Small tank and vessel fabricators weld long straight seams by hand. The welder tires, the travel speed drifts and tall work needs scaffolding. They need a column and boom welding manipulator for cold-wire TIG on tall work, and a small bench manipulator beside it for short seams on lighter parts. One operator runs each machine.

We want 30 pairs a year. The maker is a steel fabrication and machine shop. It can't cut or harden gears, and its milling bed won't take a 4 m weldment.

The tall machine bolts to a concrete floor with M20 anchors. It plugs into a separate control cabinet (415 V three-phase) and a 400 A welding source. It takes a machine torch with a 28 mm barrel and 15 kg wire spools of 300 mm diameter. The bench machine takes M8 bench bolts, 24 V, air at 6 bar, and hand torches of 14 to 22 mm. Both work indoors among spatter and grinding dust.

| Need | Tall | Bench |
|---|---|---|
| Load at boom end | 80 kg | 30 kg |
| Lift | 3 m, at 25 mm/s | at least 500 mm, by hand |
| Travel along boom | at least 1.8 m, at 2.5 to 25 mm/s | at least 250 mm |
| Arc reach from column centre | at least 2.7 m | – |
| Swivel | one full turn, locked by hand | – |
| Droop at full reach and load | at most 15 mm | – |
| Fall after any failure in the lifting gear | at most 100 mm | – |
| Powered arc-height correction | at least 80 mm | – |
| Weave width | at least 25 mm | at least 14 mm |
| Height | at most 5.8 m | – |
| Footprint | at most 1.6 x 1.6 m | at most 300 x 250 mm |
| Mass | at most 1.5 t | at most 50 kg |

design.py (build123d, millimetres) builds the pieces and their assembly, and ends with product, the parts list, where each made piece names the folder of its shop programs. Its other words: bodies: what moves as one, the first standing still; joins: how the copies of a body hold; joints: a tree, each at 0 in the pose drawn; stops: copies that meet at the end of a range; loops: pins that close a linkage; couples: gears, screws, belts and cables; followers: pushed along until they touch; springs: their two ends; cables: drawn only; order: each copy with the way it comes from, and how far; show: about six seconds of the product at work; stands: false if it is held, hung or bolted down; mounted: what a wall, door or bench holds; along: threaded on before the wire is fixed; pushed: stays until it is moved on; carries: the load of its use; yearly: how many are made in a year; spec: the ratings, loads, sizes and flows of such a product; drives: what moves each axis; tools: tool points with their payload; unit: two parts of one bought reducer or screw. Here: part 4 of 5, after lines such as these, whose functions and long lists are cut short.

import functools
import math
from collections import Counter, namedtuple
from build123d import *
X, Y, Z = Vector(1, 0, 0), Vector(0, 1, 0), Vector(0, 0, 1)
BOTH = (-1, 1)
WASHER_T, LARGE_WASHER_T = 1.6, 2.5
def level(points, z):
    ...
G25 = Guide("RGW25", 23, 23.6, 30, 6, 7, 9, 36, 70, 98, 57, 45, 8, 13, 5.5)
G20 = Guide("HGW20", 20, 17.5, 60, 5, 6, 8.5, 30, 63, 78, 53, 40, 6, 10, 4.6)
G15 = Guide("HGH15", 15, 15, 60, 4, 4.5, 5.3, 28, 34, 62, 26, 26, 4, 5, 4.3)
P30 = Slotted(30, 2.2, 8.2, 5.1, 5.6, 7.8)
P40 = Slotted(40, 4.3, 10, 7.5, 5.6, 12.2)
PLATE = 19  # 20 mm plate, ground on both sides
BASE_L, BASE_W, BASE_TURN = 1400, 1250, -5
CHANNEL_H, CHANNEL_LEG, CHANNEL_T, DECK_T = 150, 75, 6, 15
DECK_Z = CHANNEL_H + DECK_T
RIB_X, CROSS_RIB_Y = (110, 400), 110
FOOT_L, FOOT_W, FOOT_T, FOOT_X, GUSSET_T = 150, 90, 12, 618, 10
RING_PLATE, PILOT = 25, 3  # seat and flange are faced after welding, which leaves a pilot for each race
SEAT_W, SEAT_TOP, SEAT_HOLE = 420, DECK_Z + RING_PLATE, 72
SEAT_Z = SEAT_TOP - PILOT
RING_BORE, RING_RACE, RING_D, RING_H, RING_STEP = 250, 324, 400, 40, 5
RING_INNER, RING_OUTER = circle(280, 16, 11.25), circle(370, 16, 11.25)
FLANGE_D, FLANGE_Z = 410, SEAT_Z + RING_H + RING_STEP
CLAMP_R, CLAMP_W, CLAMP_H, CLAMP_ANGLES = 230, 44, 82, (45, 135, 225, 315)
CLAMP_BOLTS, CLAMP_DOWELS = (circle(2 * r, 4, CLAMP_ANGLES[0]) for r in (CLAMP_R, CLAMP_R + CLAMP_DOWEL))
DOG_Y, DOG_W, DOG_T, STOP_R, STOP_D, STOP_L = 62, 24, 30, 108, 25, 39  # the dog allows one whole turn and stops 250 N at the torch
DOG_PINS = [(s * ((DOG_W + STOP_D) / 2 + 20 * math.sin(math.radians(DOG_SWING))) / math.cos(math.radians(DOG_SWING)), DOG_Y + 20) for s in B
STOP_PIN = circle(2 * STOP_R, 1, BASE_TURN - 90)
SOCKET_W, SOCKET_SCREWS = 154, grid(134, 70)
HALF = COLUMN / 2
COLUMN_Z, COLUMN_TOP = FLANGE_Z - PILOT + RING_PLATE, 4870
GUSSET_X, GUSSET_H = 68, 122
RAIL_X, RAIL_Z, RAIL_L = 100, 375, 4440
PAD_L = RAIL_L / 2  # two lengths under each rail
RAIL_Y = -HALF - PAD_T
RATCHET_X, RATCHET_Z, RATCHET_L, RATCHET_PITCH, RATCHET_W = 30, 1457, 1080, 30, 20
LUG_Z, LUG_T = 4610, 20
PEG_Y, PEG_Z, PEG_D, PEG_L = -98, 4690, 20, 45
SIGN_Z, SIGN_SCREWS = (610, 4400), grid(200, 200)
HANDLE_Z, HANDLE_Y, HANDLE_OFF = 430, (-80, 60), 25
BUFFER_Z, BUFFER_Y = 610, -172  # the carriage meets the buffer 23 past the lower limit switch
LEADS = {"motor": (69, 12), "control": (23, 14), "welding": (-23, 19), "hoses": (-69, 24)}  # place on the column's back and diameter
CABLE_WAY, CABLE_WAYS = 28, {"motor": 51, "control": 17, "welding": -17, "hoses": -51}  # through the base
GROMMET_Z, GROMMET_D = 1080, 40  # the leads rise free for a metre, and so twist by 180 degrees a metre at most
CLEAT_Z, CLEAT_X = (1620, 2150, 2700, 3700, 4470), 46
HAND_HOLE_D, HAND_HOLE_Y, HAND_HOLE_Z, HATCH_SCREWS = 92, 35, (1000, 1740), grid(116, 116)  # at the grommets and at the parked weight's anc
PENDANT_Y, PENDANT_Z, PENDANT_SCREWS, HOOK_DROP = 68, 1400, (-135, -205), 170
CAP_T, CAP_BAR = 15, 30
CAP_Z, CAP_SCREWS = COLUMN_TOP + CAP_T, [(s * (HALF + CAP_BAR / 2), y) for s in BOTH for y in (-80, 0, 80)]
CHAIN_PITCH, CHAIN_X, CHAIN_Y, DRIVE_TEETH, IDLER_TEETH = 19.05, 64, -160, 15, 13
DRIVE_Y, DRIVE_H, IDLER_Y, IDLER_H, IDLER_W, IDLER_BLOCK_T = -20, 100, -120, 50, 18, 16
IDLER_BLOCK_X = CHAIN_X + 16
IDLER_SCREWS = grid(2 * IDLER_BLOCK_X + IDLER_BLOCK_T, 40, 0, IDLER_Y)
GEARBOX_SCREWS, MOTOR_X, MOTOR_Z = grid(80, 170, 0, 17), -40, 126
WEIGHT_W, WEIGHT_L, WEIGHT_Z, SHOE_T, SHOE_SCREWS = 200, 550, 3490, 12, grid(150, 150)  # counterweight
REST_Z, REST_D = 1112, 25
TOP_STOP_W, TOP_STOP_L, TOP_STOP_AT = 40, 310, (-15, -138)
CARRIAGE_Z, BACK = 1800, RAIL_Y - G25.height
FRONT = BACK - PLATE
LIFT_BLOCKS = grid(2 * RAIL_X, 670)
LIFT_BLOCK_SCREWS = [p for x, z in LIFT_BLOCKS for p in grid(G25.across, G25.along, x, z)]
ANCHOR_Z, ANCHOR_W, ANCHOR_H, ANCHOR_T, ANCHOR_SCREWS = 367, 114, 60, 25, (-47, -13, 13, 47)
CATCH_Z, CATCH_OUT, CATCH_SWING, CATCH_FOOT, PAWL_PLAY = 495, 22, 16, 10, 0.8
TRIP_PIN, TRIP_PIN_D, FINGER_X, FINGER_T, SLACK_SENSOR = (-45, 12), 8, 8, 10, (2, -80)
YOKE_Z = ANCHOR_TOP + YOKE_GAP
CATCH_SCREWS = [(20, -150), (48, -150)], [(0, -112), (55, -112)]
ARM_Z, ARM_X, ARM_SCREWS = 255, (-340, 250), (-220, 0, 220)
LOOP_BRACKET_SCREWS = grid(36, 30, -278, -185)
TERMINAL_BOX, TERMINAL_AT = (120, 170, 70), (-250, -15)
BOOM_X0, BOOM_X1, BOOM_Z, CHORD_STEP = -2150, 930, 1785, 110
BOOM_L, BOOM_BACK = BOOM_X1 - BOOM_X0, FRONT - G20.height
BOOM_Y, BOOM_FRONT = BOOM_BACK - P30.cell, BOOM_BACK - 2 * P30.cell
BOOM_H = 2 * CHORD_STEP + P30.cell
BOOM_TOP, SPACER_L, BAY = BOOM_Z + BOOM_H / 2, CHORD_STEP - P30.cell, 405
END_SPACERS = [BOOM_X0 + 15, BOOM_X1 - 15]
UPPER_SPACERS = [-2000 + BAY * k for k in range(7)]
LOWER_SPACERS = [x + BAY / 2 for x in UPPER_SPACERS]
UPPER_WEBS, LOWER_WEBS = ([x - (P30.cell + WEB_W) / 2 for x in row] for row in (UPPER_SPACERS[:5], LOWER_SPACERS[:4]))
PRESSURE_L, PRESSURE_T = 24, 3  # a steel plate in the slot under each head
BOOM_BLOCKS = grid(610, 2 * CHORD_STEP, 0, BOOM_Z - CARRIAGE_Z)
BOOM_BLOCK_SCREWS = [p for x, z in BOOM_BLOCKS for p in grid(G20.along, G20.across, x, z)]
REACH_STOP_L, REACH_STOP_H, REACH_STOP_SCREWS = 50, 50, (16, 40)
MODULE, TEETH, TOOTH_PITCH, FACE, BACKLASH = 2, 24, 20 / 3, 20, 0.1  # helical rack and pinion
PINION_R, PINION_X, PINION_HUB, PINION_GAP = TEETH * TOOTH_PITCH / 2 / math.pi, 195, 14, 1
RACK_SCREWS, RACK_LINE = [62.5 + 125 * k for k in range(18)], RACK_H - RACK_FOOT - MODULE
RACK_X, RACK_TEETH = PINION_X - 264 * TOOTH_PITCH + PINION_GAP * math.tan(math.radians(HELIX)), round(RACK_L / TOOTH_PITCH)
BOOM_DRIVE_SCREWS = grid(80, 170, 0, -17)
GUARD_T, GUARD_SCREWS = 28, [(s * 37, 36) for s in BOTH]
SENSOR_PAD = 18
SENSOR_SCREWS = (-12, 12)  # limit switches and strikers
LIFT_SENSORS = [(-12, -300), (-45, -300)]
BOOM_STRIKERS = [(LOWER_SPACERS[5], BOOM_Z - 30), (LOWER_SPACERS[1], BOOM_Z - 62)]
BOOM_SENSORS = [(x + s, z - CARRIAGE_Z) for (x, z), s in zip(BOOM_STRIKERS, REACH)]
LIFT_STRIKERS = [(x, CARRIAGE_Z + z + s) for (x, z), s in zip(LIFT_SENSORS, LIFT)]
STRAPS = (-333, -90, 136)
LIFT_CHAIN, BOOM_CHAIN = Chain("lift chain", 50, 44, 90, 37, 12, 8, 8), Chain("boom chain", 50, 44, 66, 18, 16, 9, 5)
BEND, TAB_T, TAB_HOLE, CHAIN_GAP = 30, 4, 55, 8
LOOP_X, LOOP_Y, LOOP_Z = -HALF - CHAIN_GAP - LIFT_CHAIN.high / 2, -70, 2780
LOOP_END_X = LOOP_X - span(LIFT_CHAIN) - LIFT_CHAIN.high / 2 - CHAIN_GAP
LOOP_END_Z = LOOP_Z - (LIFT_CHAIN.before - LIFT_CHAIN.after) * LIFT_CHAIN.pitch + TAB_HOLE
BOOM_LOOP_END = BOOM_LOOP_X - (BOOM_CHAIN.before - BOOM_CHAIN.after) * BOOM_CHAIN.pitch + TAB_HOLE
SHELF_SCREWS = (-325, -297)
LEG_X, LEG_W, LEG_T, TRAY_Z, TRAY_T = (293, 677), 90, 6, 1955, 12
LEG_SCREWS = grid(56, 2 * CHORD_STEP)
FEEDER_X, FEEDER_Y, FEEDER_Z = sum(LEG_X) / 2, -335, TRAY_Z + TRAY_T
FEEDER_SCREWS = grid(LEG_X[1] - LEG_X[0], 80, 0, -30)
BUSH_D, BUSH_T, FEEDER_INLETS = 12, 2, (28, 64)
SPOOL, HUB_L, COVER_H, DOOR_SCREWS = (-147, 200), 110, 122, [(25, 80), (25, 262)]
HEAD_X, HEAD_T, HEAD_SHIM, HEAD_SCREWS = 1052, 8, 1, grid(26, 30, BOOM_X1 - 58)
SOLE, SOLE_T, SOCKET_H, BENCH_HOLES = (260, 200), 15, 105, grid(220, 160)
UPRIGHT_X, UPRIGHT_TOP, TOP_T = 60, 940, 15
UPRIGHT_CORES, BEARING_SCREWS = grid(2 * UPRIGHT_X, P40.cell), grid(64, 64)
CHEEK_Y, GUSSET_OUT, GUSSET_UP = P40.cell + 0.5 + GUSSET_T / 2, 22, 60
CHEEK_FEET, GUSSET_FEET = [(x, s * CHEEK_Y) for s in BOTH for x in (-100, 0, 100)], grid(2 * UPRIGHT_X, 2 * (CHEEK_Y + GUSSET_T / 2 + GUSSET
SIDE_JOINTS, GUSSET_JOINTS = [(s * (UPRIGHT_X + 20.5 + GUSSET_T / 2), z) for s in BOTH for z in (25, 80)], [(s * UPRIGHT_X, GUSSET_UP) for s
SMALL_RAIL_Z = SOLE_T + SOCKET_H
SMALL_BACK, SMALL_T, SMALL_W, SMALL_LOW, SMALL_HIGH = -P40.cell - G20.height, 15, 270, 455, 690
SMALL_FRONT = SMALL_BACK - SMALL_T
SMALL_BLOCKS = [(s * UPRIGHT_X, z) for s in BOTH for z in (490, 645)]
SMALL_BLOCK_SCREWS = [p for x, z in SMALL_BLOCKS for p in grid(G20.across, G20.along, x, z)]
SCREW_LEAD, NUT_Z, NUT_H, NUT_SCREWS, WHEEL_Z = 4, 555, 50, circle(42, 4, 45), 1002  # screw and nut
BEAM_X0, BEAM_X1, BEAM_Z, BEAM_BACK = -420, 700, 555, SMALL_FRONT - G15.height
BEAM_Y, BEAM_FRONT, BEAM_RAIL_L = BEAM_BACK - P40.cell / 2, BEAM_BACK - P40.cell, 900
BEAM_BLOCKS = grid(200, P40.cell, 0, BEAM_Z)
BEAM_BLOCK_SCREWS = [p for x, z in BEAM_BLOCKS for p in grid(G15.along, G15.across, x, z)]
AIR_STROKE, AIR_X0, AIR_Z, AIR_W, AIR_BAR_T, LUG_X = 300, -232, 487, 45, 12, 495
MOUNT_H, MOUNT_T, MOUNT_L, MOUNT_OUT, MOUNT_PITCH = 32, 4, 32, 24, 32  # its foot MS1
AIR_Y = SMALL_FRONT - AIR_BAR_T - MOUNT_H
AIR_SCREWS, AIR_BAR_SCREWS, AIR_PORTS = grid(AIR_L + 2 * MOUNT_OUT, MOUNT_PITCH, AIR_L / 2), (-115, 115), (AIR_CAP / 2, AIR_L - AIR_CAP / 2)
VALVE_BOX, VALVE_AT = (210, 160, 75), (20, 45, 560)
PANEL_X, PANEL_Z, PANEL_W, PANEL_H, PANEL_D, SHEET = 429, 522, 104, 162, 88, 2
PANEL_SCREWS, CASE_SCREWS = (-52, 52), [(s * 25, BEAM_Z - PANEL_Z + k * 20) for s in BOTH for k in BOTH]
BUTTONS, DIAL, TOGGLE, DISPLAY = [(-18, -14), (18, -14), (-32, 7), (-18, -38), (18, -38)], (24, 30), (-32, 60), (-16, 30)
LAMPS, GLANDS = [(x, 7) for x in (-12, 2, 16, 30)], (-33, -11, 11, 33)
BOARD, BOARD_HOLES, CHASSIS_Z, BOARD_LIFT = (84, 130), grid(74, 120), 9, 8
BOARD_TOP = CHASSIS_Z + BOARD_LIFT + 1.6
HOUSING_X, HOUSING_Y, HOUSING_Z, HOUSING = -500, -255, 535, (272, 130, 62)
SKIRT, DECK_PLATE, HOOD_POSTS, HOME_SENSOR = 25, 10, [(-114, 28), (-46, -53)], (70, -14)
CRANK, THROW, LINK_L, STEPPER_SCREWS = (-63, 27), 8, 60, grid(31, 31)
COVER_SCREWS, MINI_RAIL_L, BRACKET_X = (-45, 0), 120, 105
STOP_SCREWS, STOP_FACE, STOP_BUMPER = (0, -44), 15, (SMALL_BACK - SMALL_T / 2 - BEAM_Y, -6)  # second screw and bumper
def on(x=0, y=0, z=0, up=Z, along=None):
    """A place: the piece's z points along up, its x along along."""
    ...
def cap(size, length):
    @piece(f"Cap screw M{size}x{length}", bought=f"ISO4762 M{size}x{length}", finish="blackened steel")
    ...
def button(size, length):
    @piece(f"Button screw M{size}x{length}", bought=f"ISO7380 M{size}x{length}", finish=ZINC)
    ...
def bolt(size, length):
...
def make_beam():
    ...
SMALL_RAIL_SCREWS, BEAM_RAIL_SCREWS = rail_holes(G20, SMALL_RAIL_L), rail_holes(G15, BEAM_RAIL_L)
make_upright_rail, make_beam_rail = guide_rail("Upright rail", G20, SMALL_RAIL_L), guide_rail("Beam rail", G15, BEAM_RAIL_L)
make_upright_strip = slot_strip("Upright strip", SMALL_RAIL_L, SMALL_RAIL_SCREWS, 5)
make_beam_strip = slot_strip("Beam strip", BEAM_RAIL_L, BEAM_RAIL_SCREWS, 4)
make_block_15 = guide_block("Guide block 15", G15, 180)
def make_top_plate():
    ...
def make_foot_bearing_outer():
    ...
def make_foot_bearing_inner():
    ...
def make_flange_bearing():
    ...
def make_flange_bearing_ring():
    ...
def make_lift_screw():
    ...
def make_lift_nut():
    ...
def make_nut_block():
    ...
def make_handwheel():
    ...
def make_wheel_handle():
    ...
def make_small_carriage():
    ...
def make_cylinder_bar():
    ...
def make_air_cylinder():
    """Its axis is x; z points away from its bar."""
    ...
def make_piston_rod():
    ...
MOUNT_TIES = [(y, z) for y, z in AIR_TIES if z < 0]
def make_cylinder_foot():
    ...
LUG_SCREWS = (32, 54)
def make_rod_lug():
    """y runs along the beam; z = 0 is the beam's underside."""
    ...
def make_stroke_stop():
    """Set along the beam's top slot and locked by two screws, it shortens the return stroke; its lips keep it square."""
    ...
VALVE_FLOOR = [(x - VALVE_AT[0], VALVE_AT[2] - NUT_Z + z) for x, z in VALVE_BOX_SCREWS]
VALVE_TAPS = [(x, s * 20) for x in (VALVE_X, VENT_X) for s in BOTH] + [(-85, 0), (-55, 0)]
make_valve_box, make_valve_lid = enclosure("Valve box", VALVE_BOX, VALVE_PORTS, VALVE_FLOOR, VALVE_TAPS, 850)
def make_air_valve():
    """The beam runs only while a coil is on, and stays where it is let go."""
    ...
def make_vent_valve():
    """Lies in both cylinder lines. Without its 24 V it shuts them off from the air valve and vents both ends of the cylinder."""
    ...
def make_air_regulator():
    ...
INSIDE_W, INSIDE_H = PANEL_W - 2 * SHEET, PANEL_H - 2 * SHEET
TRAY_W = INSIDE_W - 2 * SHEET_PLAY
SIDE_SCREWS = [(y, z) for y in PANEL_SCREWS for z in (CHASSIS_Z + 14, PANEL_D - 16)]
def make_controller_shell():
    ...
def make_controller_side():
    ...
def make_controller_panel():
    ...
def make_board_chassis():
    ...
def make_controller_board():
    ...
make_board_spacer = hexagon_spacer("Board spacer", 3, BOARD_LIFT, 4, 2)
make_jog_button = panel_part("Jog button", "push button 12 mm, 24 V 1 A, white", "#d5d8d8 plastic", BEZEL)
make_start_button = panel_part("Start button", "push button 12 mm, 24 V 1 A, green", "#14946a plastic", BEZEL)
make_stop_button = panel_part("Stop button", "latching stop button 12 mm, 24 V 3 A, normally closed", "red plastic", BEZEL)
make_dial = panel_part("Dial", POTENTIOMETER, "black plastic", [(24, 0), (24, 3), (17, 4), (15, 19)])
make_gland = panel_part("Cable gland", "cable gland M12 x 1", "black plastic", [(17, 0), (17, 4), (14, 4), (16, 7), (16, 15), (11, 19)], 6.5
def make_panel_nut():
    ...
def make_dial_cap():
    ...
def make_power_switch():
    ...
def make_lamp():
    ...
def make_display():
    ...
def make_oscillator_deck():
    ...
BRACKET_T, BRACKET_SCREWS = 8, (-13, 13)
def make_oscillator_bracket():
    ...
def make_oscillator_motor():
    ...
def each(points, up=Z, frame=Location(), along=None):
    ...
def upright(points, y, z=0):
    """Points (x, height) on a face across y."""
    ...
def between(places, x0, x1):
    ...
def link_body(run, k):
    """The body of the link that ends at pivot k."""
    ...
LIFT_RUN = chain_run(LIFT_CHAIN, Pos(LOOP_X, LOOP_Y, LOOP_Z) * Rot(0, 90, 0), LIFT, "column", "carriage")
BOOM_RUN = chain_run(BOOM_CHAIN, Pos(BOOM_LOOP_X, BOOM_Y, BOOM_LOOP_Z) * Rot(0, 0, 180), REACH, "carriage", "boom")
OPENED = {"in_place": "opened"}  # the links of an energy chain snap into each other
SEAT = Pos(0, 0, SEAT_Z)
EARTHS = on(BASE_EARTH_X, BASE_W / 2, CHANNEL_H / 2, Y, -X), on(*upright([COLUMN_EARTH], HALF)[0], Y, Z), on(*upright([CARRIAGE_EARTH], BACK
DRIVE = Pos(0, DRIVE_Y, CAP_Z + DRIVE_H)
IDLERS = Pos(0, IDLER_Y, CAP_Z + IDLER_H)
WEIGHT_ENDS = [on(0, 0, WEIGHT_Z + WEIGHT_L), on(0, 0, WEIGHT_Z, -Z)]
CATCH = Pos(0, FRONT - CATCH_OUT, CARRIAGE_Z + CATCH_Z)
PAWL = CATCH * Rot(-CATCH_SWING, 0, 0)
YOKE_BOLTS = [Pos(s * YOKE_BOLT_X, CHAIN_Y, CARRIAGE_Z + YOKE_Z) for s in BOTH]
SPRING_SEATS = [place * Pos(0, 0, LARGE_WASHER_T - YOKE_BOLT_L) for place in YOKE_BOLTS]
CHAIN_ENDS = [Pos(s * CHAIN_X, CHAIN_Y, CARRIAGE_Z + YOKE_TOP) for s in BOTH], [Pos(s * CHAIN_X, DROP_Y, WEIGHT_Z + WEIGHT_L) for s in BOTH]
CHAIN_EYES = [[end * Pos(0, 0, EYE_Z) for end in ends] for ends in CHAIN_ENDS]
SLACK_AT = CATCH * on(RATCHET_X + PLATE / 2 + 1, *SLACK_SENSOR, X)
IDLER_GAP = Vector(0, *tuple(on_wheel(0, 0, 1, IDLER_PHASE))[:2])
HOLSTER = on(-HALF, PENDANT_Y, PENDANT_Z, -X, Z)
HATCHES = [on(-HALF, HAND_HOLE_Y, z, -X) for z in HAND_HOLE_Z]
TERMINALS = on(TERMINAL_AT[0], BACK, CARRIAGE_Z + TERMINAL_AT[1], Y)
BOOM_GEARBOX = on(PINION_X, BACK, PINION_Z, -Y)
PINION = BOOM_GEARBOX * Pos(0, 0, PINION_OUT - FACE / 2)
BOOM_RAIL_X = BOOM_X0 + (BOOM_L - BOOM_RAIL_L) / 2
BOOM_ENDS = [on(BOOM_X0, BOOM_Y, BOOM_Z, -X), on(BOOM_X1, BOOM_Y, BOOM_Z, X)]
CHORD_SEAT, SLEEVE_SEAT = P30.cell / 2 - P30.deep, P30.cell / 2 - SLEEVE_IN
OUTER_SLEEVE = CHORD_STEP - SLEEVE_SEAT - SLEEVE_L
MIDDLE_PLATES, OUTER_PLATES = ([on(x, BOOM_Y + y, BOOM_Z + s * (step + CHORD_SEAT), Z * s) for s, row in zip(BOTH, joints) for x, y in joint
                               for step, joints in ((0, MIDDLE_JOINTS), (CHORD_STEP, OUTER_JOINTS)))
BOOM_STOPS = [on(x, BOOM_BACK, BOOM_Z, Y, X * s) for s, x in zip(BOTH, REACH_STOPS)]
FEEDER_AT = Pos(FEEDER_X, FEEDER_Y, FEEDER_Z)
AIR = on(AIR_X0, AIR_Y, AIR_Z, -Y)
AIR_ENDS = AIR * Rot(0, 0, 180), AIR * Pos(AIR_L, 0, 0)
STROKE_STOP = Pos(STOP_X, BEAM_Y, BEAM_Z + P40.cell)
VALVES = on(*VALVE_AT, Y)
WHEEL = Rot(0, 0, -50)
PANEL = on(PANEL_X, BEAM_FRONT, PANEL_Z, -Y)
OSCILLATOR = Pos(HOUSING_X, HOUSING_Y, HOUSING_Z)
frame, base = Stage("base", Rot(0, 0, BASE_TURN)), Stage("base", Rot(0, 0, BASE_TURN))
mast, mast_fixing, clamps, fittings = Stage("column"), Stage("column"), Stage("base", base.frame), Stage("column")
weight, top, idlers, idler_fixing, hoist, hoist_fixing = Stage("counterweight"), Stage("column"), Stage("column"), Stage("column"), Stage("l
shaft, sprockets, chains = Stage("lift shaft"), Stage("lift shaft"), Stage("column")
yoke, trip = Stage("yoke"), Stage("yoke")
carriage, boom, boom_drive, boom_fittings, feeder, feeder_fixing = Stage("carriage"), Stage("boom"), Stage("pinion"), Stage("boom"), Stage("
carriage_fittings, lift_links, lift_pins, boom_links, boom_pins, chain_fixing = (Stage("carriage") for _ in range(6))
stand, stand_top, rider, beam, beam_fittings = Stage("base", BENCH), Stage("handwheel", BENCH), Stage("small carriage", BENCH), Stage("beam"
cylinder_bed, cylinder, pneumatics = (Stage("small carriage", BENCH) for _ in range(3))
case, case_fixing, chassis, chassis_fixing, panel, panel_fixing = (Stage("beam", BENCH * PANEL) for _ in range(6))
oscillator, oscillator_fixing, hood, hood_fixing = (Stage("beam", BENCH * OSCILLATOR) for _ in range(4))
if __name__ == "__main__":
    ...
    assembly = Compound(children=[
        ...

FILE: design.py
        *frame.put(make_cross_rib, *[on(0, s * CROSS_RIB_Y, CHANNEL_H / 2, Y * s) for s in BOTH], way=-Z, travel=200, weld="Deck-1"),  # Cross rib
        *frame.put(make_foot_pad, *[on(x, s * BASE_W / 2, 0, Z, X * s) for s in BOTH for x in (-FOOT_X, FOOT_X)], way=-Z, weld=["Front channel-1"] * 2 + ["Rear channel-1"] * 2),  # Foot pad
        *frame.put(make_foot_gusset, *[on(x + u * 62 - s * GUSSET_T / 2, s * BASE_W / 2, FOOT_T, X * s, Y * s) for s in BOTH for x in (-FOOT_X, FOOT_X) for u in BOTH], way=Z, travel=200, weld=[f"Foot pad-{1 + k // 2}" for k in range(8)]),  # Foot gusset
        *frame.put(make_earth_lug, on(-BASE_L / 2 + 6, 165, DECK_Z, X), way=Z, weld="Deck-1"),  # Earth lug
        *frame.put(make_ring_seat, Pos(0, 0, DECK_Z), weld="Deck-1"),  # Ring seat
        *frame.put(make_stop_peg, *each(level(DOG_PINS, DECK_Z)), weld="Ring seat-1"),  # Stop peg
        *frame.put(make_side_tread, *[on(0, 0, DECK_Z, Z, Y * s) for s in BOTH], travel=220, weld="Deck-1"),  # Side tread
        *frame.put(make_end_tread, *[on(0, 0, DECK_Z, Z, X * s) for s in BOTH], weld="Deck-1"),  # End tread
        *base.put(make_seat_grommet, Pos(0, 0, SEAT_TOP), snap="Ring seat-1"),  # Seat grommet
        *base.put(dowel(8, 35), *each(level(CLAMP_DOWELS, DECK_Z)), press="Ring seat-1"),  # Dowel 8x35
        *base.put(make_stop_dog, Pos(0, DOG_Y, SEAT_TOP + 0.05), body="stop dog"),  # Stop dog
        *base.put(make_dog_pivot, Pos(0, DOG_Y, SEAT_TOP)),  # Dog pivot
        *base.put(make_slewing_inner_ring, SEAT),  # Slewing inner ring
        *base.put(make_slewing_outer_ring, SEAT * Rot(0, 0, -BASE_TURN), body="column", together=True),  # Slewing outer ring
        *base.put(cap(12, 45), *each(level(RING_INNER, SEAT_Z + RING_H - 13))),  # Cap screw M12x45
        *base.put(make_rib_grommet, *[on(x, CROSS_RIB_Y + CHANNEL_T, CHANNEL_H / 2, Y) for x in CABLE_WAYS.values()], travel=120, snap="Cross rib-2"),  # Rib grommet
        *base.put(make_rib_grommet, *[on(x, BASE_W / 2, CHANNEL_H / 2, Y) for x in CABLE_WAYS.values()], snap="Rear channel-1"),  # Rib grommet
        *base.put(make_base_socket, on(0, BASE_W / 2, CHANNEL_H / 2, Y)),  # Base socket
        *base.put(cap(5, 10), *each(upright(SOCKET_SCREWS, BASE_W / 2 + 4, CHANNEL_H / 2), Y)),  # Cap screw M5x10

        *mast.put(make_column_flange, Pos(0, 0, FLANGE_Z - PILOT)),  # Column flange
        *mast.put(make_column, Pos(0, 0, COLUMN_Z), weld="Column flange-1"),  # Column
        *mast.put(make_column_gusset, *[Rot(0, 0, a) * on(HALF, s * GUSSET_X + GUSSET_T / 2, COLUMN_Z, -Y) for a in (0, 90, 180, 270) for s in BOTH], way=Z, travel=COLUMN_TOP, weld="Column-1"),  # Column gusset
        *mast.put(make_gusset_tie, Pos(0, -HALF, COLUMN_Z + GUSSET_H - FOOT_T), way=-Y, weld="Column-1"),  # Gusset tie
        *mast.put(make_weight_rest, on(0, -HALF, REST_Z, Y), travel=300, weld="Column-1"),  # Weight rest
        *mast.put(make_lanyard_peg, on(-HALF, PEG_Y, PEG_Z, -X), weld="Column-1"),  # Lanyard peg
        *[c for k in range(2) for c in mast.put(make_rail_pad, *[on(s * RAIL_X, RAIL_Y, RAIL_Z + PAD_L * (k + (s < 0)), -Y, Z * s) for s in BOTH], weld="Column-1")],  # Rail pad
        *[c for k in range(3) for c in mast.put(make_safety_rack, on(RATCHET_X - RATCHET_W / 2, -HALF, RATCHET_Z + k * RATCHET_L, X, Z), way=-Y, weld="Column-1")],  # Safety rack
        *mast.put(make_lug_pad, *[on(s * HALF, 0, LUG_Z, X * s) for s in BOTH], weld="Column-1"),  # Lug pad
        *[c for k, s in enumerate(BOTH) for c in mast.put(make_lifting_lug, on(s * (HALF + GUSSET_T), LUG_T / 2, LUG_Z, -Y, X * s), way=X * s, weld=f"Lug pad-{k + 1}")],  # Lifting lug
        *mast.put(make_cap_bar, *[Pos(s * (HALF + CAP_BAR / 2), 0, COLUMN_TOP) for s in BOTH], weld="Column-1"),  # Cap bar
        *mast.put(make_buffer_shelf, Pos(0, -HALF, BUFFER_Z), way=-Y, travel=120, weld="Column-1"),  # Buffer shelf
        *mast.put(make_stop_peg, Pos(*STOP_PIN[0], DECK_Z + STOP_L + 2), way=-Z, weld="Column flange-1"),  # Stop peg
        *mast.put(make_column_rail, *[on(s * RAIL_X, RAIL_Y, RAIL_Z, -Y, Z) for s in BOTH]),  # Column rail
        *mast.put(cap(6, 25), *each([(s * RAIL_X, RAIL_Y - G25.rail_h + G25.sink, RAIL_Z + z) for s in BOTH for z in COLUMN_RAIL_SCREWS], -Y)),  # Cap screw M6x25
        *mast_fixing.put(bolt(12, 40), *each(level(RING_OUTER, COLUMN_Z)), travel=45, aside=lambda at: (6 * at.X, 6 * at.Y, 0)),  # Bolt M12x40
        *clamps.put(make_swivel_clamp, *[Rot(0, 0, a) * Pos(CLAMP_R, 0, SEAT_TOP) for a in CLAMP_ANGLES], travel=20, aside=lambda at: (5 * at.X, 5 * at.Y, 0)),  # Swivel clamp
        *clamps.put(bolt(16, 100), *each(level(CLAMP_BOLTS, SEAT_TOP + CLAMP_H)), travel=120),  # Bolt M16x100
        *fittings.put(make_buffer, Pos(0, BUFFER_Y, BUFFER_Z + FOOT_T)),  # Buffer
        *fittings.put(make_striker, *each(upright(LIFT_STRIKERS, -HALF), -Y)),  # Striker
        *fittings.put(cap(5, 16), *each(upright(LIFT_STRIKERS, -HALF - 9), -Y)),  # Cap screw M5x16
        *fittings.put(make_sign_plate, *[on(HALF, 0, z, X) for z in SIGN_Z]),  # Sign plate
        *fittings.put(button(4, 8), *each([(HALF + SHEET, y, z + v) for z in SIGN_Z for y, v in SIGN_SCREWS], X)),  # Button screw M4x8
        *fittings.put(make_handle_spacer, *[on(HALF, y, HANDLE_Z, X) for y in HANDLE_Y]),  # Handle spacer
        *fittings.put(make_swivel_handle, on(HALF + HANDLE_OFF, 0, HANDLE_Z, X)),  # Swivel handle
        *fittings.put(cap(8, 45), *[on(HALF + HANDLE_OFF + GUSSET_T, y, HANDLE_Z, X) for y in HANDLE_Y]),  # Cap screw M8x45
        *fittings.put(make_column_grommet, *[on(x, HALF, GROMMET_Z, Y) for x, _ in LEADS.values()], snap="Column-1"),  # Column grommet
        *fittings.put(make_cable_cleat, *[on(0, HALF, z, Y) for z in CLEAT_Z], way=X, travel=260),  # Cable cleat
        *fittings.put(cap(6, 40), *each([(s * CLEAT_X, HALF + 34, z) for s in BOTH for z in CLEAT_Z], Y), travel=260),  # Cap screw M6x40
        *fittings.put(make_pendant_holster, HOLSTER),  # Pendant holster
        *fittings.put(button(6, 12), *[HOLSTER * Pos(x, 0, 4) for x in PENDANT_SCREWS]),  # Button screw M6x12
        *fittings.put(make_pendant, HOLSTER, way=Z, travel=80, aside=lambda at: (-150, 0, 0), rests="Pendant holster-1"),  # Pendant
        *fittings.put(make_emergency_stop, HOLSTER, together=True),  # Emergency stop

        *carriage.put(make_carriage_plate, on(0, BACK, CARRIAGE_Z, -Y)),  # Carriage plate
        *carriage.put(make_lift_block, *each(upright(LIFT_BLOCKS, RAIL_Y, CARRIAGE_Z), -Y, along=Z), way=Y),  # Lift block
        *carriage.put(cap(8, 20), *each(upright(LIFT_BLOCK_SCREWS, FRONT + 9, CARRIAGE_Z), -Y)),  # Cap screw M8x20
        *carriage.put(make_block_20, *each(upright(BOOM_BLOCKS, BOOM_BACK, CARRIAGE_Z), Y), way=-Y),  # Guide block 20
        *carriage.put(cap(6, 20), *each(upright(BOOM_BLOCK_SCREWS, BACK - 7, CARRIAGE_Z), Y)),  # Cap screw M6x20
        *carriage.put(make_pinion_guard, BOOM_GEARBOX * Pos(0, 0, PLATE)),  # Pinion guard
        *carriage.put(cap(5, 30), *each(level(GUARD_SCREWS, PLATE + GUARD_T - 5.5), Z, BOOM_GEARBOX)),  # Cap screw M5x30
        *carriage.put(make_anchor_bar, Pos(0, BACK, CARRIAGE_Z + ANCHOR_Z), way=Y),  # Anchor bar
        *carriage.put(cap(10, 30), *each([(x, FRONT + 11, CARRIAGE_Z + ANCHOR_Z) for x in ANCHOR_SCREWS], -Y)),  # Cap screw M10x30
        *carriage.put(make_catch_bracket, on(0, FRONT, CARRIAGE_Z + CATCH_Z, -Y)),  # Catch bracket
        *carriage.put(button(8, 25), *each(upright(CATCH_SCREWS[0], FRONT - CATCH_FOOT, CARRIAGE_Z + CATCH_Z), -Y)),  # Button screw M8x25
        *carriage.put(cap(8, 50), *each(upright(CATCH_SCREWS[1], FRONT - 2 * CATCH_OUT + 9, CARRIAGE_Z + CATCH_Z), -Y)),  # Cap screw M8x50
        *carriage.put(make_proximity_sensor, SLACK_AT),  # Proximity sensor
        *carriage.put(thin_nut(8), CATCH * on(70, *SLACK_SENSOR, X)),  # Thin nut M8
        *yoke.put(make_chain_yoke, Pos(0, CHAIN_Y, CARRIAGE_Z + YOKE_Z)),  # Chain yoke
        *yoke.put(make_trip_finger, CATCH * on(FINGER_X, 0, 0, X), way=Z, weld="Chain yoke-1"),  # Trip finger
        *yoke.put(nut(12), *CHAIN_ENDS[0]),  # Nut M12
        *yoke.put(make_chain_bolt, *CHAIN_ENDS[0]),  # Chain bolt
        *yoke.put(make_connecting_link, *CHAIN_EYES[0], way=X, travel=22, aside=lambda at: (0, 60, 0)),  # Connecting link
        *yoke.put(make_link_plate, *CHAIN_EYES[0], way=-X, travel=10, aside=lambda at: (0, 60, 0)),  # Link plate
        *trip.put(make_stop_sleeve, *SPRING_SEATS, way=-Z),  # Stop sleeve
        *trip.put(make_trip_spring, *SPRING_SEATS, way=-Z),  # Trip spring
        *trip.put(washer(12), *[place * on(up=-Z) for place in SPRING_SEATS]),  # Washer M12
        *trip.put(make_yoke_bolt, *[place * on(up=-Z) for place in YOKE_BOLTS], travel=160),  # Yoke bolt
        *trip.put(make_catch_pawl, PAWL * on(RATCHET_X - PLATE / 2, 0, 0, X), way=Z, travel=160, body="pawl"),  # Catch pawl
        *trip.put(make_catch_pin, PAWL * on(-20, 0, 0, X, -Y), way=-X, travel=120, body="pawl"),  # Catch pin
        *trip.put(grub(8, 12), PAWL * Pos(RATCHET_X, 0, 19.98), body="pawl"),  # Set screw M8x12
        *trip.put(dowel(TRIP_PIN_D, 32), PAWL * on(RATCHET_X + PLATE / 2, *TRIP_PIN, -X), way=X, body="pawl", press="Catch pawl-1"),  # Dowel 8x32
        *carriage.put(make_switch_pad, *each(upright(LIFT_SENSORS, BACK, CARRIAGE_Z), Y, along=Z)),  # Switch pad
        *carriage.put(make_limit_switch, *each(upright(LIFT_SENSORS, BACK + SENSOR_PAD, CARRIAGE_Z), Y, along=Z)),  # Limit switch
        *carriage.put(cap(4, 30), *each([(x, BACK + SENSOR_PAD + 5, CARRIAGE_Z + z + u) for x, z in LIFT_SENSORS for u in SENSOR_SCREWS], Y)),  # Cap screw M4x30
        *carriage.put(make_limit_switch, *each(upright(BOOM_SENSORS, FRONT, CARRIAGE_Z), -Y)),  # Limit switch
        *carriage.put(cap(4, 12), *each([(x + u, FRONT - 5, CARRIAGE_Z + z) for x, z in BOOM_SENSORS for u in SENSOR_SCREWS], -Y)),  # Cap screw M4x12
        *carriage.put(make_terminal_box, TERMINALS),  # Terminal box
        *carriage.put(cap(5, 16), *each(level(TERMINAL_SCREWS, 5), Z, TERMINALS), travel=100),  # Cap screw M5x16
        *carriage.put(make_terminal_strip, TERMINALS * Pos(0, 0, 5)),  # Terminal strip
        *carriage.put(button(4, 8), *each([(s * 45, 0, 9) for s in BOTH], Z, TERMINALS)),  # Button screw M4x8
        *carriage.put(make_terminal_lid, TERMINALS),  # Terminal box lid
        *carriage.put(cap(4, 12), *each(lid_screws(TERMINAL_BOX), Z, TERMINALS)),  # Cap screw M4x12
        *carriage.put(make_chain_arm, on(ARM_X[0], FRONT - 15, CARRIAGE_Z + ARM_Z, X), way=-Y),  # Chain arm
        *carriage.put(cap(6, 20), *each([(x, FRONT - 4, CARRIAGE_Z + ARM_Z) for x in ARM_SCREWS], -Y)),  # Cap screw M6x20
        *carriage.put(make_chain_shelf, Pos(0, FRONT - 30, CARRIAGE_Z + ARM_Z), way=-Y),  # Chain shelf
        *carriage.put(cap(6, 45), *each([(x, FRONT - 34, CARRIAGE_Z + ARM_Z) for x in SHELF_SCREWS], -Y)),  # Cap screw M6x45
        *carriage.put(nut(6), *each([(x, FRONT, CARRIAGE_Z + ARM_Z) for x in SHELF_SCREWS], Y)),  # Nut M6
        *carriage.put(make_loop_bracket, on(0, BACK, CARRIAGE_Z, Y, Z)),  # Loop bracket
        *carriage.put(cap(6, 20), *each(upright(LOOP_BRACKET_SCREWS, BACK + 5, CARRIAGE_Z), Y)),  # Cap screw M6x20
        *[c for stage, place in zip((base, fittings, carriage), EARTHS) for c in stage.put(make_earth_terminal, place)],  # Earth terminal
        *[c for stage, place in zip((base, fittings, carriage), EARTHS) for c in stage.put(make_toothed_washer, place * Pos(0, 0, 1))],  # Toothed washer
        *[c for stage, place in zip((base, fittings, carriage), EARTHS) for c in stage.put(button(6, 8), place * Pos(0, 0, 1.7))],  # Button screw M6x8

        *weight.put(make_counterweight, Pos(0, 0, WEIGHT_Z)),  # Counterweight
        *weight.put(make_weight_guide, *WEIGHT_ENDS),  # Weight guide
        *weight.put(washer(8), *[end * Pos(x, y, SHOE_T) for end in WEIGHT_ENDS for x, y in SHOE_SCREWS]),  # Washer M8
        *weight.put(button(8, 25), *[end * Pos(x, y, SHOE_T + WASHER_T) for end in WEIGHT_ENDS for x, y in SHOE_SCREWS]),  # Button screw M8x25
        *weight.put(nut(12), *CHAIN_ENDS[1]),  # Nut M12
        *weight.put(make_chain_bolt, *CHAIN_ENDS[1]),  # Chain bolt
        *weight.put(make_connecting_link, *CHAIN_EYES[1], way=X, travel=22, aside=lambda at: (0, 120, 0)),  # Connecting link
        *weight.put(make_link_plate, *CHAIN_EYES[1], way=-X, travel=10, aside=lambda at: (0, 120, 0)),  # Link plate
        *top.put(make_column_cap, Pos(0, 0, COLUMN_TOP)),  # Column cap
        *top.put(cap(10, 30), *each(level(CAP_SCREWS, CAP_Z))),  # Cap screw M10x30
        *top.put(make_top_stop, Pos(*TOP_STOP_AT, COLUMN_TOP), way=-Y),  # Top stop
        *top.put(cap(8, 25), *[Pos(*TOP_STOP_AT, CAP_Z) * Pos(s * 10, 0, 0) for s in BOTH]),  # Cap screw M8x25
        *hoist.put(make_lift_gearbox, DRIVE, body="column"),  # Lift gearbox
        *hoist.put(make_lift_first_stage, DRIVE, body="column", together=True),  # Lift first stage
        *hoist.put(make_lift_motor, DRIVE, body="column", together=True),  # Lift motor
        *hoist.put(make_lift_worm_wheel, DRIVE * on(0, 0, 0, X, Z), together=True),  # Lift worm wheel
        *hoist_fixing.put(cap(8, 25), *each(level(GEARBOX_SCREWS, CAP_Z + 12)), travel=30, aside=lambda at: (6 * at.X, 0, 0)),  # Cap screw M8x25
        *shaft.put(make_drive_shaft, DRIVE * on(0, 0, 0, X, Z)),  # Drive shaft
        *shaft.put(make_drive_key, DRIVE * on(0, 0, 0, X, Z), way=Z),  # Drive key
        *sprockets.put(make_drive_sprocket, *[DRIVE * on(s * CHAIN_X, 0, 0, X * s, Z) for s in BOTH], travel=120),  # Drive sprocket
        *sprockets.put(grub(8, 12), *[DRIVE * Pos(s * (CHAIN_X + 17), 0, 27.5) for s in BOTH], travel=30),  # Set screw M8x12
        *idlers.put(make_idler_shaft, IDLERS * on(0, 0, 0, X)),  # Idler shaft
        *idlers.put(make_idler_inner_ring, IDLERS * on(-CHAIN_X, 0, 0, -X)),  # Idler inner ring
        *idlers.put(make_idler_sprocket, IDLERS * on(-CHAIN_X, 0, 0, -X, IDLER_GAP), body="left idler", together=True),  # Idler sprocket
        *idlers.put(make_idler_inner_ring, IDLERS * on(CHAIN_X, 0, 0, X)),  # Idler inner ring
        *idlers.put(make_idler_sprocket, IDLERS * on(CHAIN_X, 0, 0, X, IDLER_GAP), body="right idler", together=True),  # Idler sprocket
        *idlers.put(make_idler_block, *[IDLERS * on(s * IDLER_BLOCK_X, 0, 0, X * s, Y * s) for s in BOTH]),  # Idler block
        *idlers.put(grub(6, 10), *[IDLERS * Pos(s * (IDLER_BLOCK_X + IDLER_BLOCK_T / 2), 0, 19.99) for s in BOTH]),  # Set screw M6x10
        *idler_fixing.put(cap(6, 80), *each(level(IDLER_SCREWS, CAP_Z + IDLER_H + 20)), travel=100),  # Cap screw M6x80
        *chains.put(make_roller_chain, *[Pos(s * CHAIN_X, 0, CAP_Z) for s in BOTH], how={"in_place": "threaded"}),  # Roller chain
        *chains.put(make_hatch_cover, *HATCHES),  # Hatch cover
        *chains.put(button(4, 8), *[place * Pos(x, y, SHEET) for place in HATCHES for x, y in HATCH_SCREWS]),  # Button screw M4x8

        *boom.put(make_middle_chord, on(BOOM_X0, BOOM_Y, BOOM_Z, X)),  # Middle chord
        *boom.put(make_pressure_plate, *MIDDLE_PLATES, way=X, travel=BOOM_L),  # Pressure plate
        *boom.put(make_shear_sleeve, *[on(x, BOOM_Y + y, BOOM_Z - s * SLEEVE_SEAT, -Z * s) for s, row in zip(BOTH, MIDDLE_JOINTS) for x, y in joint_sleeves(*row)], press="Middle chord-1"),  # Shear sleeve
        *boom.put(make_boom_spacer, *[on(x, BOOM_Y, BOOM_Z + s * P30.cell / 2, Z * s, Y) for s, row in zip(BOTH, (LOWER_SPACERS, UPPER_SPACERS)) for x in row + END_SPACERS]),  # Boom spacer
        *boom.put(make_boom_web, *[on(x, BOOM_Y + P30.cell / 2, BOOM_Z + s * P30.cell / 2, Z * s) for s, row in zip(BOTH, (LOWER_WEBS, UPPER_WEBS)) for x in row]),  # Boom web
        *boom.put(button(8, 50), *[place * Pos(0, 0, PRESSURE_T) for place in MIDDLE_PLATES]),  # Button screw M8x50
        *boom.put(slot_nut(5), *each(upright(BOOM_STRIKERS, BOOM_BACK - P30.lip), Y, along=Z), way=-Z, travel=100),  # Slot nut M5
        *boom.put(slot_nut(6), *[end * on(x, y, -P30.lip, Z, Y) for end in BOOM_ENDS for x, y in END_PLATE_SCREWS[1] if (end * Pos(x, y)).position.Z > BOOM_Z], way=Z),  # Slot nut M6
        *boom.put(slot_nut(6), *[end * on(x, y, -P30.lip, Z, Y) for end in BOOM_ENDS for x, y in END_PLATE_SCREWS[1] if (end * Pos(x, y)).position.Z < BOOM_Z], way=-Z),  # Slot nut M6
        *boom.put(make_shear_sleeve, *[Pos(x, BOOM_Y + y, BOOM_Z + OUTER_SLEEVE) for x, y in joint_sleeves(*OUTER_JOINTS[1])], press="Top chord-1"),  # Shear sleeve
        *boom.put(make_shear_sleeve, *[on(x, BOOM_Y + y, BOOM_Z - OUTER_SLEEVE, -Z) for x, y in joint_sleeves(*OUTER_JOINTS[0])], press="Bottom chord-1"),  # Shear sleeve
        *boom.put(make_top_chord, on(BOOM_X0, BOOM_Y, BOOM_Z + CHORD_STEP, X), way=Z),  # Top chord
        *boom.put(make_bottom_chord, on(BOOM_X0, BOOM_Y, BOOM_Z - CHORD_STEP, X), way=-Z),  # Bottom chord
        *boom.put(slot_nut(6), *[Pos(BOOM_LOOP_END, BOOM_Y + s * 15, BOOM_TOP - P30.lip) for s in BOTH], way=-X, travel=1700),  # Slot nut M6
        *boom.put(make_pressure_plate, *between(OUTER_PLATES, BOOM_LOOP_END, HEAD_SCREWS[0][0]), way=X, travel=1500),  # Pressure plate
        *boom.put(make_pressure_plate, *between(OUTER_PLATES, BOOM_X0, BOOM_LOOP_END), way=-X, travel=1700),  # Pressure plate
        *boom.put(slot_nut(6), *[on(x, BOOM_Y + y, BOOM_Z + s * (BOOM_H / 2 - P30.lip), Z * s) for s in BOTH for x, y in HEAD_SCREWS], way=X, travel=150),  # Slot nut M6
        *boom.put(make_pressure_plate, *between(OUTER_PLATES, HEAD_SCREWS[0][0], BOOM_X1), way=X),  # Pressure plate
        *boom.put(button(8, 50), *[place * Pos(0, 0, PRESSURE_T) for place in OUTER_PLATES]),  # Button screw M8x50
        *boom.put(make_boom_rail_strip, *[on(BOOM_RAIL_X, BOOM_BACK - P30.lip, BOOM_Z + s * CHORD_STEP, Y) for s in BOTH], way=X, travel=BOOM_L),  # Boom rail strip
        *boom.put(make_boom_rail, *[on(BOOM_RAIL_X, BOOM_BACK, BOOM_Z + s * CHORD_STEP, Y) for s in BOTH]),  # Boom rail
        *boom.put(cap(5, 16), *each([(BOOM_RAIL_X + x, BOOM_BACK + G20.rail_h - G20.sink, BOOM_Z + s * CHORD_STEP) for s in BOTH for x in BOOM_RAIL_SCREWS], Y)),  # Cap screw M5x16
        *boom.put(make_rack_strip, on(RACK_X, BOOM_BACK - P30.lip, BOOM_Z, Y), way=X, travel=BOOM_L),  # Rack strip
        *boom.put(make_boom_rack, Pos(RACK_X, BOOM_BACK + FACE / 2, BOOM_Z), way=Y),  # Boom rack

        *boom.put(cap(5, 20), *each([(RACK_X + x, BOOM_BACK + FACE - 7, BOOM_Z) for x in RACK_SCREWS], Y)),  # Cap screw M5x20
        *boom.put(make_striker, *each(upright(BOOM_STRIKERS, BOOM_BACK), Y)),  # Striker
        *boom.put(cap(5, 16), *each(upright(BOOM_STRIKERS, BOOM_BACK + 9), Y)),  # Cap screw M5x16
        *boom.put(slot_nut(5), *[on(x, BOOM_FRONT + P30.lip, BOOM_Z + CHORD_STEP, -Y) for x in STRAPS], way=X, travel=1400),  # Slot nut M5
        *boom.put(slot_nut(6), *[on(x + u, BOOM_FRONT + P30.lip, BOOM_Z + v, -Y) for x in LEG_X for u, v in LEG_SCREWS], way=X, travel=800),  # Slot nut M6
        *boom_drive.put(make_boom_gearmotor, BOOM_GEARBOX, body="carriage"),  # Boom gearmotor
        *boom_drive.put(make_boom_output_shaft, BOOM_GEARBOX, together=True),  # Boom output shaft
        *boom_drive.put(make_boom_pinion, PINION),  # Boom pinion
        *boom_drive.put(grub(5, 6), PINION * on(17.5, 0, -(FACE + PINION_HUB) / 2, X)),  # Set screw M5x6
        *carriage_fittings.put(cap(8, 25), *each(level(BOOM_DRIVE_SCREWS, -10), -Z, BOOM_GEARBOX), travel=160),  # Cap screw M8x25
        *[c for s, stop in zip(BOTH, BOOM_STOPS) for c in boom_fittings.put(slot_nut(6), *[stop * Pos(x, 0, -P30.lip) for x in REACH_STOP_SCREWS], way=X * s, travel=200)],  # Slot nut M6
        *boom_fittings.put(make_reach_stop, *BOOM_STOPS),  # Reach stop
        *boom_fittings.put(cap(6, 50), *[stop * Pos(x, 0, REACH_STOP_H - 7) for stop in BOOM_STOPS for x in REACH_STOP_SCREWS]),  # Cap screw M6x50
        *boom_fittings.put(make_bumper, *[stop * on(0, 0, REACH_BUMPER_Z, -X) for stop in BOOM_STOPS], travel=30),  # Bumper
        *boom_fittings.put(make_boom_end_plate, *BOOM_ENDS),  # Boom end plate
        *boom_fittings.put(button(8, 20), *[end * Pos(x, y, 5) for end in BOOM_ENDS for x, y in END_PLATE_SCREWS[0]]),  # Button screw M8x20
        *boom_fittings.put(button(6, 12), *[end * Pos(x, y, 5) for end in BOOM_ENDS for x, y in END_PLATE_SCREWS[1]]),  # Button screw M6x12
        *boom_fittings.put(make_hose_strap, *[Pos(x, BOOM_FRONT, BOOM_TOP) for x in STRAPS]),  # Hose strap
        *boom_fittings.put(cap(5, 8), *[on(x, BOOM_FRONT - SHEET, BOOM_Z + CHORD_STEP, -Y) for x in STRAPS]),  # Cap screw M5x8
        *boom_fittings.put(make_feeder_leg, *[Pos(x, BOOM_FRONT, BOOM_Z) for x in LEG_X], way=-Y),  # Feeder leg
        *boom_fittings.put(button(6, 12), *[on(x + u, BOOM_FRONT - LEG_T, BOOM_Z + v, -Y) for x in LEG_X for u, v in LEG_SCREWS], travel=180),  # Button screw M6x12
        *boom_fittings.put(make_feeder_tray, Pos(FEEDER_X, FEEDER_Y, TRAY_Z)),  # Feeder tray
        *feeder.put(make_wire_feeder, FEEDER_AT),  # Wire feeder
        *feeder.put(make_feeder_door, FEEDER_AT, way=-Y),  # Feeder door
        *feeder.put(button(4, 12), *each(upright(DOOR_SCREWS, -95), -Y, FEEDER_AT)),  # Button screw M4x12
        *feeder.put(make_wire_spool, FEEDER_AT * on(SPOOL[0], 33.5, SPOOL[1], -Y), travel=150),  # Wire spool
        *feeder.put(make_spool_cover, FEEDER_AT * on(SPOOL[0], 34, SPOOL[1], -Y), travel=150),  # Spool cover
        *feeder.put(button(8, 25), FEEDER_AT * on(SPOOL[0], 34 - COVER_H, SPOOL[1], -Y)),  # Button screw M8x25
        *feeder_fixing.put(make_insulating_bush, *each(level(FEEDER_SCREWS, -TRAY_T - LEG_T), -Z, FEEDER_AT)),  # Insulating bush
        *feeder_fixing.put(washer(8), *each(level(FEEDER_SCREWS, -TRAY_T - LEG_T - BUSH_T), -Z, FEEDER_AT)),  # Washer M8
        *feeder_fixing.put(cap(8, 35), *each(level(FEEDER_SCREWS, -TRAY_T - LEG_T - BUSH_T - WASHER_T), -Z, FEEDER_AT)),  # Cap screw M8x35
        *feeder_fixing.put(make_head_bracket, on(HEAD_X, BOOM_Y, BOOM_Z, Z, -Y), way=X, travel=120),  # Head bracket
        *feeder_fixing.put(make_head_shim, *[on(BOOM_X1 - 58, BOOM_Y, BOOM_Z + s * BOOM_H / 2, Z * s) for s in BOTH], way=-Y),  # Head shim
        *feeder_fixing.put(cap(6, 16), *[on(x, BOOM_Y + y, BOOM_Z + s * (BOOM_H / 2 + HEAD_SHIM + HEAD_T), Z * s) for s in BOTH for x, y in HEAD_SCREWS]),  # Cap screw M6x16

        *lift_links.put(make_lift_fixed_end, LIFT_RUN.places[0], way=-X, body="column"),  # Lift chain fixed end
        *[c for k, place in enumerate(LIFT_RUN.places[:-1]) for c in lift_links.put(make_lift_link, place, how=OPENED, body=link_body(LIFT_RUN, k + 1))],  # Lift chain link
        *lift_links.put(make_lift_moving_end, LIFT_RUN.places[-1], how=OPENED),  # Lift chain moving end
        *[c for k, place in enumerate(LIFT_RUN.places) for c in lift_pins.put(make_lift_pins, place, how=OPENED, together=k > 0, body=link_body(LIFT_RUN, k))],  # Lift chain pins
        *boom_links.put(make_boom_fixed_end, BOOM_RUN.places[0]),  # Boom chain fixed end
        *[c for k, place in enumerate(BOOM_RUN.places[:-1]) for c in boom_links.put(make_boom_link, place, how=OPENED, body=link_body(BOOM_RUN, k + 1))],  # Boom chain link
        *boom_links.put(make_boom_moving_end, BOOM_RUN.places[-1], how=OPENED, body="boom"),  # Boom chain moving end
        *[c for k, place in enumerate(BOOM_RUN.places) for c in boom_pins.put(make_boom_pins, place, how=OPENED, together=k > 0, body=link_body(BOOM_RUN, k))],  # Boom chain pins
        *chain_fixing.put(button(6, 12), *[on(-HALF - TAB_T, LOOP_Y + s * 15, LOOP_Z + TAB_HOLE, -X) for s in BOTH], body="column"),  # Button screw M6x12
        *chain_fixing.put(button(6, 16), *[on(LOOP_END_X + TAB_T, LOOP_Y + s * 15, LOOP_END_Z, X) for s in BOTH]),  # Button screw M6x16
        *chain_fixing.put(nut(6), *[on(LOOP_END_X - 5, LOOP_Y + s * 15, LOOP_END_Z, -X) for s in BOTH]),  # Nut M6
        *chain_fixing.put(button(6, 16), *[BOOM_RUN.places[0] * Pos(-TAB_HOLE, s * 15, TAB_T - CHAIN_GAP - BOOM_CHAIN.high / 2) for s in BOTH]),  # Button screw M6x16
        *chain_fixing.put(nut(6), *[BOOM_RUN.places[0] * on(-TAB_HOLE, s * 15, -4 - CHAIN_GAP - BOOM_CHAIN.high / 2, -Z) for s in BOTH]),  # Nut M6
        *chain_fixing.put(button(6, 10), *[Pos(BOOM_LOOP_END, BOOM_Y + s * 15, BOOM_TOP + TAB_T) for s in BOTH], body="boom"),  # Button screw M6x10

        *stand.put(make_sole_plate),  # Sole plate
        *stand.put(make_socket_cheek, *[on(0, s * (P40.cell + 0.5), SOLE_T, Y * s, -X * s) for s in BOTH]),  # Socket cheek
        *stand.put(cap(5, 20), *each(level(CHEEK_FEET, 6), -Z)),  # Cap screw M5x20
        *stand.put(make_socket_side, *[on(s * (UPRIGHT_X + 20.5), 0, SOLE_T, X * s, Y * s) for s in BOTH]),  # Socket side
        *stand.put(cap(5, 16), *[place for s in BOTH for place in each(upright(SIDE_JOINTS, s * CHEEK_Y, SOLE_T), Y * s)]),  # Cap screw M5x16
        *stand.put(make_socket_gusset, *[on(x - s * GUSSET_T / 2, s * (P40.cell + 10.5), SOLE_T, X * s, Y * s) for s in BOTH for x in (-UPRIGHT_X, UPRIGHT_X)], way=Z, travel=120),  # Socket gusset
        *stand.put(cap(5, 20), *each(level(GUSSET_FEET, 6), -Z)),  # Cap screw M5x20
        *stand.put(cap(5, 16), *[place for s in BOTH for place in each(upright(GUSSET_JOINTS, s * CHEEK_Y, SOLE_T), -Y * s)], travel=60),  # Cap screw M5x16
        *stand.put(make_foot_bearing_outer, Pos(0, 0, SOLE_T - 8), travel=150, press="Sole plate-1"),  # Foot bearing outer ring
        *stand.put(make_foot_bearing_inner, Pos(0, 0, SOLE_T - 8), body="handwheel", together=True, press="Lift screw-1"),  # Foot bearing inner ring
        *stand.put(make_upright, *[on(s * UPRIGHT_X, 0, SOLE_T, Z, Y) for s in BOTH], travel=150),  # Upright
        *stand.put(cap(8, 25), *each(level(UPRIGHT_CORES, 9), -Z)),  # Cap screw M8x25
        *stand.put(make_upright_strip, *[on(s * UPRIGHT_X, P40.lip - P40.cell, SMALL_RAIL_Z, -Y, Z) for s in BOTH], way=Z, travel=UPRIGHT_TOP),  # Upright strip
        *stand.put(make_upright_rail, *[on(s * UPRIGHT_X, -P40.cell, SMALL_RAIL_Z, -Y, Z) for s in BOTH]),  # Upright rail
        *stand.put(cap(5, 20), *each([(s * UPRIGHT_X, G20.sink - G20.rail_h - P40.cell, SMALL_RAIL_Z + z) for s in BOTH for z in SMALL_RAIL_SCREWS], -Y)),  # Cap screw M5x20
        *rider.put(make_small_carriage, on(0, SMALL_BACK, BEAM_Z, -Y)),  # Small carriage
        *rider.put(make_block_15, *each(upright(BEAM_BLOCKS, BEAM_BACK), Y), way=-Y),  # Guide block 15
        *rider.put(cap(4, 14), *each(upright(BEAM_BLOCK_SCREWS, SMALL_BACK - 5), Y)),  # Cap screw M4x14
        *rider.put(make_block_20, *each(upright(SMALL_BLOCKS, -P40.cell), -Y, along=Z), way=Y),  # Guide block 20
        *rider.put(cap(6, 16), *each(upright(SMALL_BLOCK_SCREWS, SMALL_FRONT + 7), -Y)),  # Cap screw M6x16
        *rider.put(make_nut_block, Pos(0, 0, NUT_Z - NUT_H / 2), way=Y),  # Nut block
        *rider.put(cap(8, 25), *[on(s * 15, SMALL_FRONT + 9, NUT_Z, -Y) for s in BOTH]),  # Cap screw M8x25
        *rider.put(make_lift_nut, Pos(0, 0, NUT_Z - NUT_H / 2), way=-Z, travel=650),  # Lift nut
        *rider.put(make_lift_screw, WHEEL, body="handwheel", together=True),  # Lift screw
        *rider.put(cap(5, 20), *each(level(NUT_SCREWS, NUT_Z - NUT_H / 2 - 10), -Z)),  # Cap screw M5x20
        *stand_top.put(make_top_plate, Pos(0, 0, UPRIGHT_TOP), travel=130, body="base"),  # Top plate
        *stand_top.put(cap(8, 25), *each(level(UPRIGHT_CORES, UPRIGHT_TOP + TOP_T - 9)), body="base"),  # Cap screw M8x25
        *stand_top.put(make_flange_bearing, Pos(0, 0, UPRIGHT_TOP + TOP_T), travel=120, body="base"),  # Flange bearing
        *stand_top.put(make_flange_bearing_ring, Pos(0, 0, UPRIGHT_TOP + TOP_T), together=True),  # Flange bearing ring
        *stand_top.put(cap(10, 25), *each(level(BEARING_SCREWS, UPRIGHT_TOP + TOP_T + 12)), body="base"),  # Cap screw M10x25
        *stand_top.put(grub(5, 6), on(14.49, 0, UPRIGHT_TOP + TOP_T + 33, X)),  # Set screw M5x6
        *stand_top.put(make_handwheel, WHEEL * Pos(0, 0, WHEEL_Z)),  # Handwheel
        *stand_top.put(grub(5, 12), WHEEL * on(20, 0, WHEEL_Z + 14, X)),  # Set screw M5x12
        *stand_top.put(make_wheel_handle, WHEEL * Pos(78, 0, WHEEL_Z + 70)),  # Wheel handle
        *beam.put(make_beam, on(BEAM_X0, BEAM_Y, BEAM_Z, X, Z)),  # Beam
        *beam.put(make_beam_strip, *[on(BEAM_X1 - BEAM_RAIL_L, BEAM_BACK - P40.lip, BEAM_Z + s * 20, Y) for s in BOTH], way=X, travel=1000),  # Beam strip
        *beam.put(make_beam_rail, *[on(BEAM_X1 - BEAM_RAIL_L, BEAM_BACK, BEAM_Z + s * 20, Y) for s in BOTH]),  # Beam rail
        *beam.put(cap(4, 20), *each([(BEAM_X1 - BEAM_RAIL_L + x, BEAM_BACK + G15.rail_h - G15.sink, BEAM_Z + s * 20) for s in BOTH for x in BEAM_RAIL_SCREWS], Y)),  # Cap screw M4x20
        *beam.put(slot_nut(6), *each(level(CASE_SCREWS, -P40.lip), Z, PANEL), *[on(LUG_X + x, BEAM_Y, BEAM_Z - P40.cell + P40.lip, -Z) for x in LUG_SCREWS], way=X, travel=350),  # Slot nut M6
        *beam.put(slot_nut(8), *[STROKE_STOP * Pos(x, 0, -P40.lip) for x in STOP_SCREWS], *[on(HOUSING_X + BRACKET_X + x, BEAM_FRONT + P40.lip, BEAM_Z + 20, -Y) for x in BRACKET_SCREWS], way=-X, travel=180),  # Slot nut M8
        *cylinder_bed.put(make_cylinder_bar, on(AIR_X0, SMALL_FRONT, AIR_Z, -Y)),  # Cylinder bar
        *cylinder_bed.put(cap(8, 25), *[on(x, SMALL_FRONT - AIR_BAR_T, AIR_Z, -Y) for x in AIR_BAR_SCREWS]),  # Cap screw M8x25
        *cylinder.put(make_air_cylinder, AIR),  # Air cylinder
        *cylinder.put(make_piston_rod, AIR, body="beam", together=True),  # Piston rod
        *[c for s, end in zip(BOTH, AIR_ENDS) for c in cylinder.put(make_cylinder_foot, end, way=X * s, travel=380)],  # Cylinder foot
        *cylinder.put(cap(6, 16), *[end * on(MOUNT_T, y, z, X) for end in AIR_ENDS for y, z in MOUNT_TIES]),  # Cap screw M6x16
        *pneumatics.put(cap(6, 14), *each(level(AIR_SCREWS, MOUNT_T - MOUNT_H), Z, AIR)),  # Cap screw M6x14
        *pneumatics.put(make_valve_box, VALVES),  # Valve box
        *pneumatics.put(cap(5, 16), *each(level(VALVE_FLOOR, 5), Z, VALVES), travel=100),  # Cap screw M5x16
        *pneumatics.put(make_air_valve, VALVES * Pos(0, 0, 5)),  # Air valve
        *pneumatics.put(make_vent_valve, VALVES * Pos(0, 0, 5)),  # Vent valve
        *pneumatics.put(make_air_regulator, VALVES * Pos(0, 0, 5)),  # Air regulator
        *pneumatics.put(cap(4, 30), *each(level(VALVE_TAPS, 31), Z, VALVES)),  # Cap screw M4x30
        *pneumatics.put(make_valve_lid, VALVES),  # Valve box lid
        *pneumatics.put(cap(4, 12), *each(lid_screws(VALVE_BOX), Z, VALVES)),  # Cap screw M4x12
        *beam_fittings.put(thin_nut(10), on(LUG_X - 5, AIR_Y, AIR_Z, X), travel=250),  # Thin nut M10
        *beam_fittings.put(make_rod_lug, on(LUG_X, BEAM_Y, BEAM_Z - P40.cell, Z, -Y), way=X, travel=250),  # Rod lug
        *beam_fittings.put(cap(6, 16), *[on(LUG_X + x, BEAM_Y, BEAM_Z - P40.cell - 5, -Z) for x in LUG_SCREWS]),  # Cap screw M6x16
        *beam_fittings.put(thin_nut(10), on(LUG_X + 5, AIR_Y, AIR_Z, X), travel=250),  # Thin nut M10
        *beam_fittings.put(make_stroke_stop, STROKE_STOP),  # Stroke stop
        *beam_fittings.put(cap(8, 16), STROKE_STOP * Pos(STOP_SCREWS[1], 0, 5)),  # Cap screw M8x16
        *beam_fittings.put(make_star_screw, STROKE_STOP * Pos(STOP_SCREWS[0], 0, 5)),  # Star screw
        *beam_fittings.put(make_bumper, STROKE_STOP * on(STOP_FACE, *STOP_BUMPER, X), travel=30),  # Bumper
        *beam_fittings.put(make_oscillator_bracket, OSCILLATOR, way=-Y),  # Oscillator bracket
        *beam_fittings.put(button(8, 16), *[on(HOUSING_X + BRACKET_X + x, BEAM_FRONT - BRACKET_T, BEAM_Z + 20, -Y) for x in BRACKET_SCREWS]),  # Button screw M8x16

        *case.put(make_controller_shell),  # Controller shell
        *case.put(make_controller_side, *[on(s * INSIDE_W / 2, 0, 0, X * s, Y * s) for s in BOTH], weld="Controller shell-1"),  # Controller side
        *case_fixing.put(button(6, 12), *each(level(CASE_SCREWS, SHEET)), travel=140),  # Button screw M6x12
        *chassis.put(make_board_chassis, Rot(0, 0, 90)),  # Board chassis
        *chassis.put(clinch_nut(3), *each(level(BOARD_HOLES, CHASSIS_Z - SHEET), -Z), press="Board chassis-1"),  # Clinch nut M3
        *chassis.put(clinch_nut(4), *[on(s * (TRAY_W / 2 - SHEET), y, SIDE_SCREWS[0][1], -X * s) for s in BOTH for y in PANEL_SCREWS], travel=20, press="Board chassis-1"),  # Clinch nut M4
        *chassis.put(make_board_spacer, *each(level(BOARD_HOLES, CHASSIS_Z))),  # Board spacer
        *chassis.put(make_controller_board, Pos(0, 0, CHASSIS_Z + BOARD_LIFT)),  # Controller board
        *chassis.put(button(3, 6), *each(level(BOARD_HOLES, BOARD_TOP))),  # Button screw M3x6
        *chassis_fixing.put(button(4, 6), *[on(s * PANEL_W / 2, y, SIDE_SCREWS[0][1], X * s) for s in BOTH for y in PANEL_SCREWS]),  # Button screw M4x6
        *chassis_fixing.put(make_gland, *[on(x, -PANEL_H / 2, 56, -Y) for x in GLANDS]),  # Cable gland
        *chassis_fixing.put(make_panel_nut, *[on(x, -INSIDE_H / 2, 56, Y) for x in GLANDS], travel=20),  # Panel nut
        *panel.put(make_controller_panel, Rot(0, 0, 90)),  # Controller panel
        *panel.put(clinch_nut(3), *[on(DISPLAY[0] + s * 20, DISPLAY[1], PANEL_D - SHEET, -Z) for s in BOTH], press="Controller panel-1"),  # Clinch nut M3
        *panel.put(clinch_nut(4), *[on(s * (TRAY_W / 2 - SHEET), y, SIDE_SCREWS[1][1], -X * s) for s in BOTH for y in PANEL_SCREWS], travel=20, press="Controller panel-1"),  # Clinch nut M4
        *panel.put(make_jog_button, *each(level(BUTTONS[:3], PANEL_D))),  # Jog button
        *panel.put(make_start_button, Pos(*BUTTONS[3], PANEL_D)),  # Start button
        *panel.put(make_stop_button, Pos(*BUTTONS[4], PANEL_D)),  # Stop button
        *panel.put(make_power_switch, Pos(*TOGGLE, PANEL_D), snap="Controller panel-1"),  # Power switch
        *panel.put(make_dial, Pos(*DIAL, PANEL_D)),  # Dial
        *panel.put(make_dial_cap, Pos(*DIAL, PANEL_D), together=True),  # Dial cap
        *panel.put(make_panel_nut, *each(level([*BUTTONS, DIAL], PANEL_D - SHEET), -Z)),  # Panel nut
        *panel.put(make_lamp, *each(level(LAMPS, PANEL_D)), snap="Controller panel-1"),  # Lamp
        *panel.put(make_display, Pos(*DISPLAY, PANEL_D)),  # Display
        *panel.put(cap(3, 8), *[Pos(DISPLAY[0] + s * 20, DISPLAY[1], PANEL_D + 3) for s in BOTH]),  # Cap screw M3x8
        *panel_fixing.put(button(4, 6), *[on(s * PANEL_W / 2, y, SIDE_SCREWS[1][1], X * s) for s in BOTH for y in PANEL_SCREWS]),  # Button screw M4x6

        *oscillator.put(make_oscillator_deck),  # Oscillator deck
        *oscillator.put(make_oscillator_motor, Pos(*CRANK, DECK_PLATE)),  # Oscillator motor
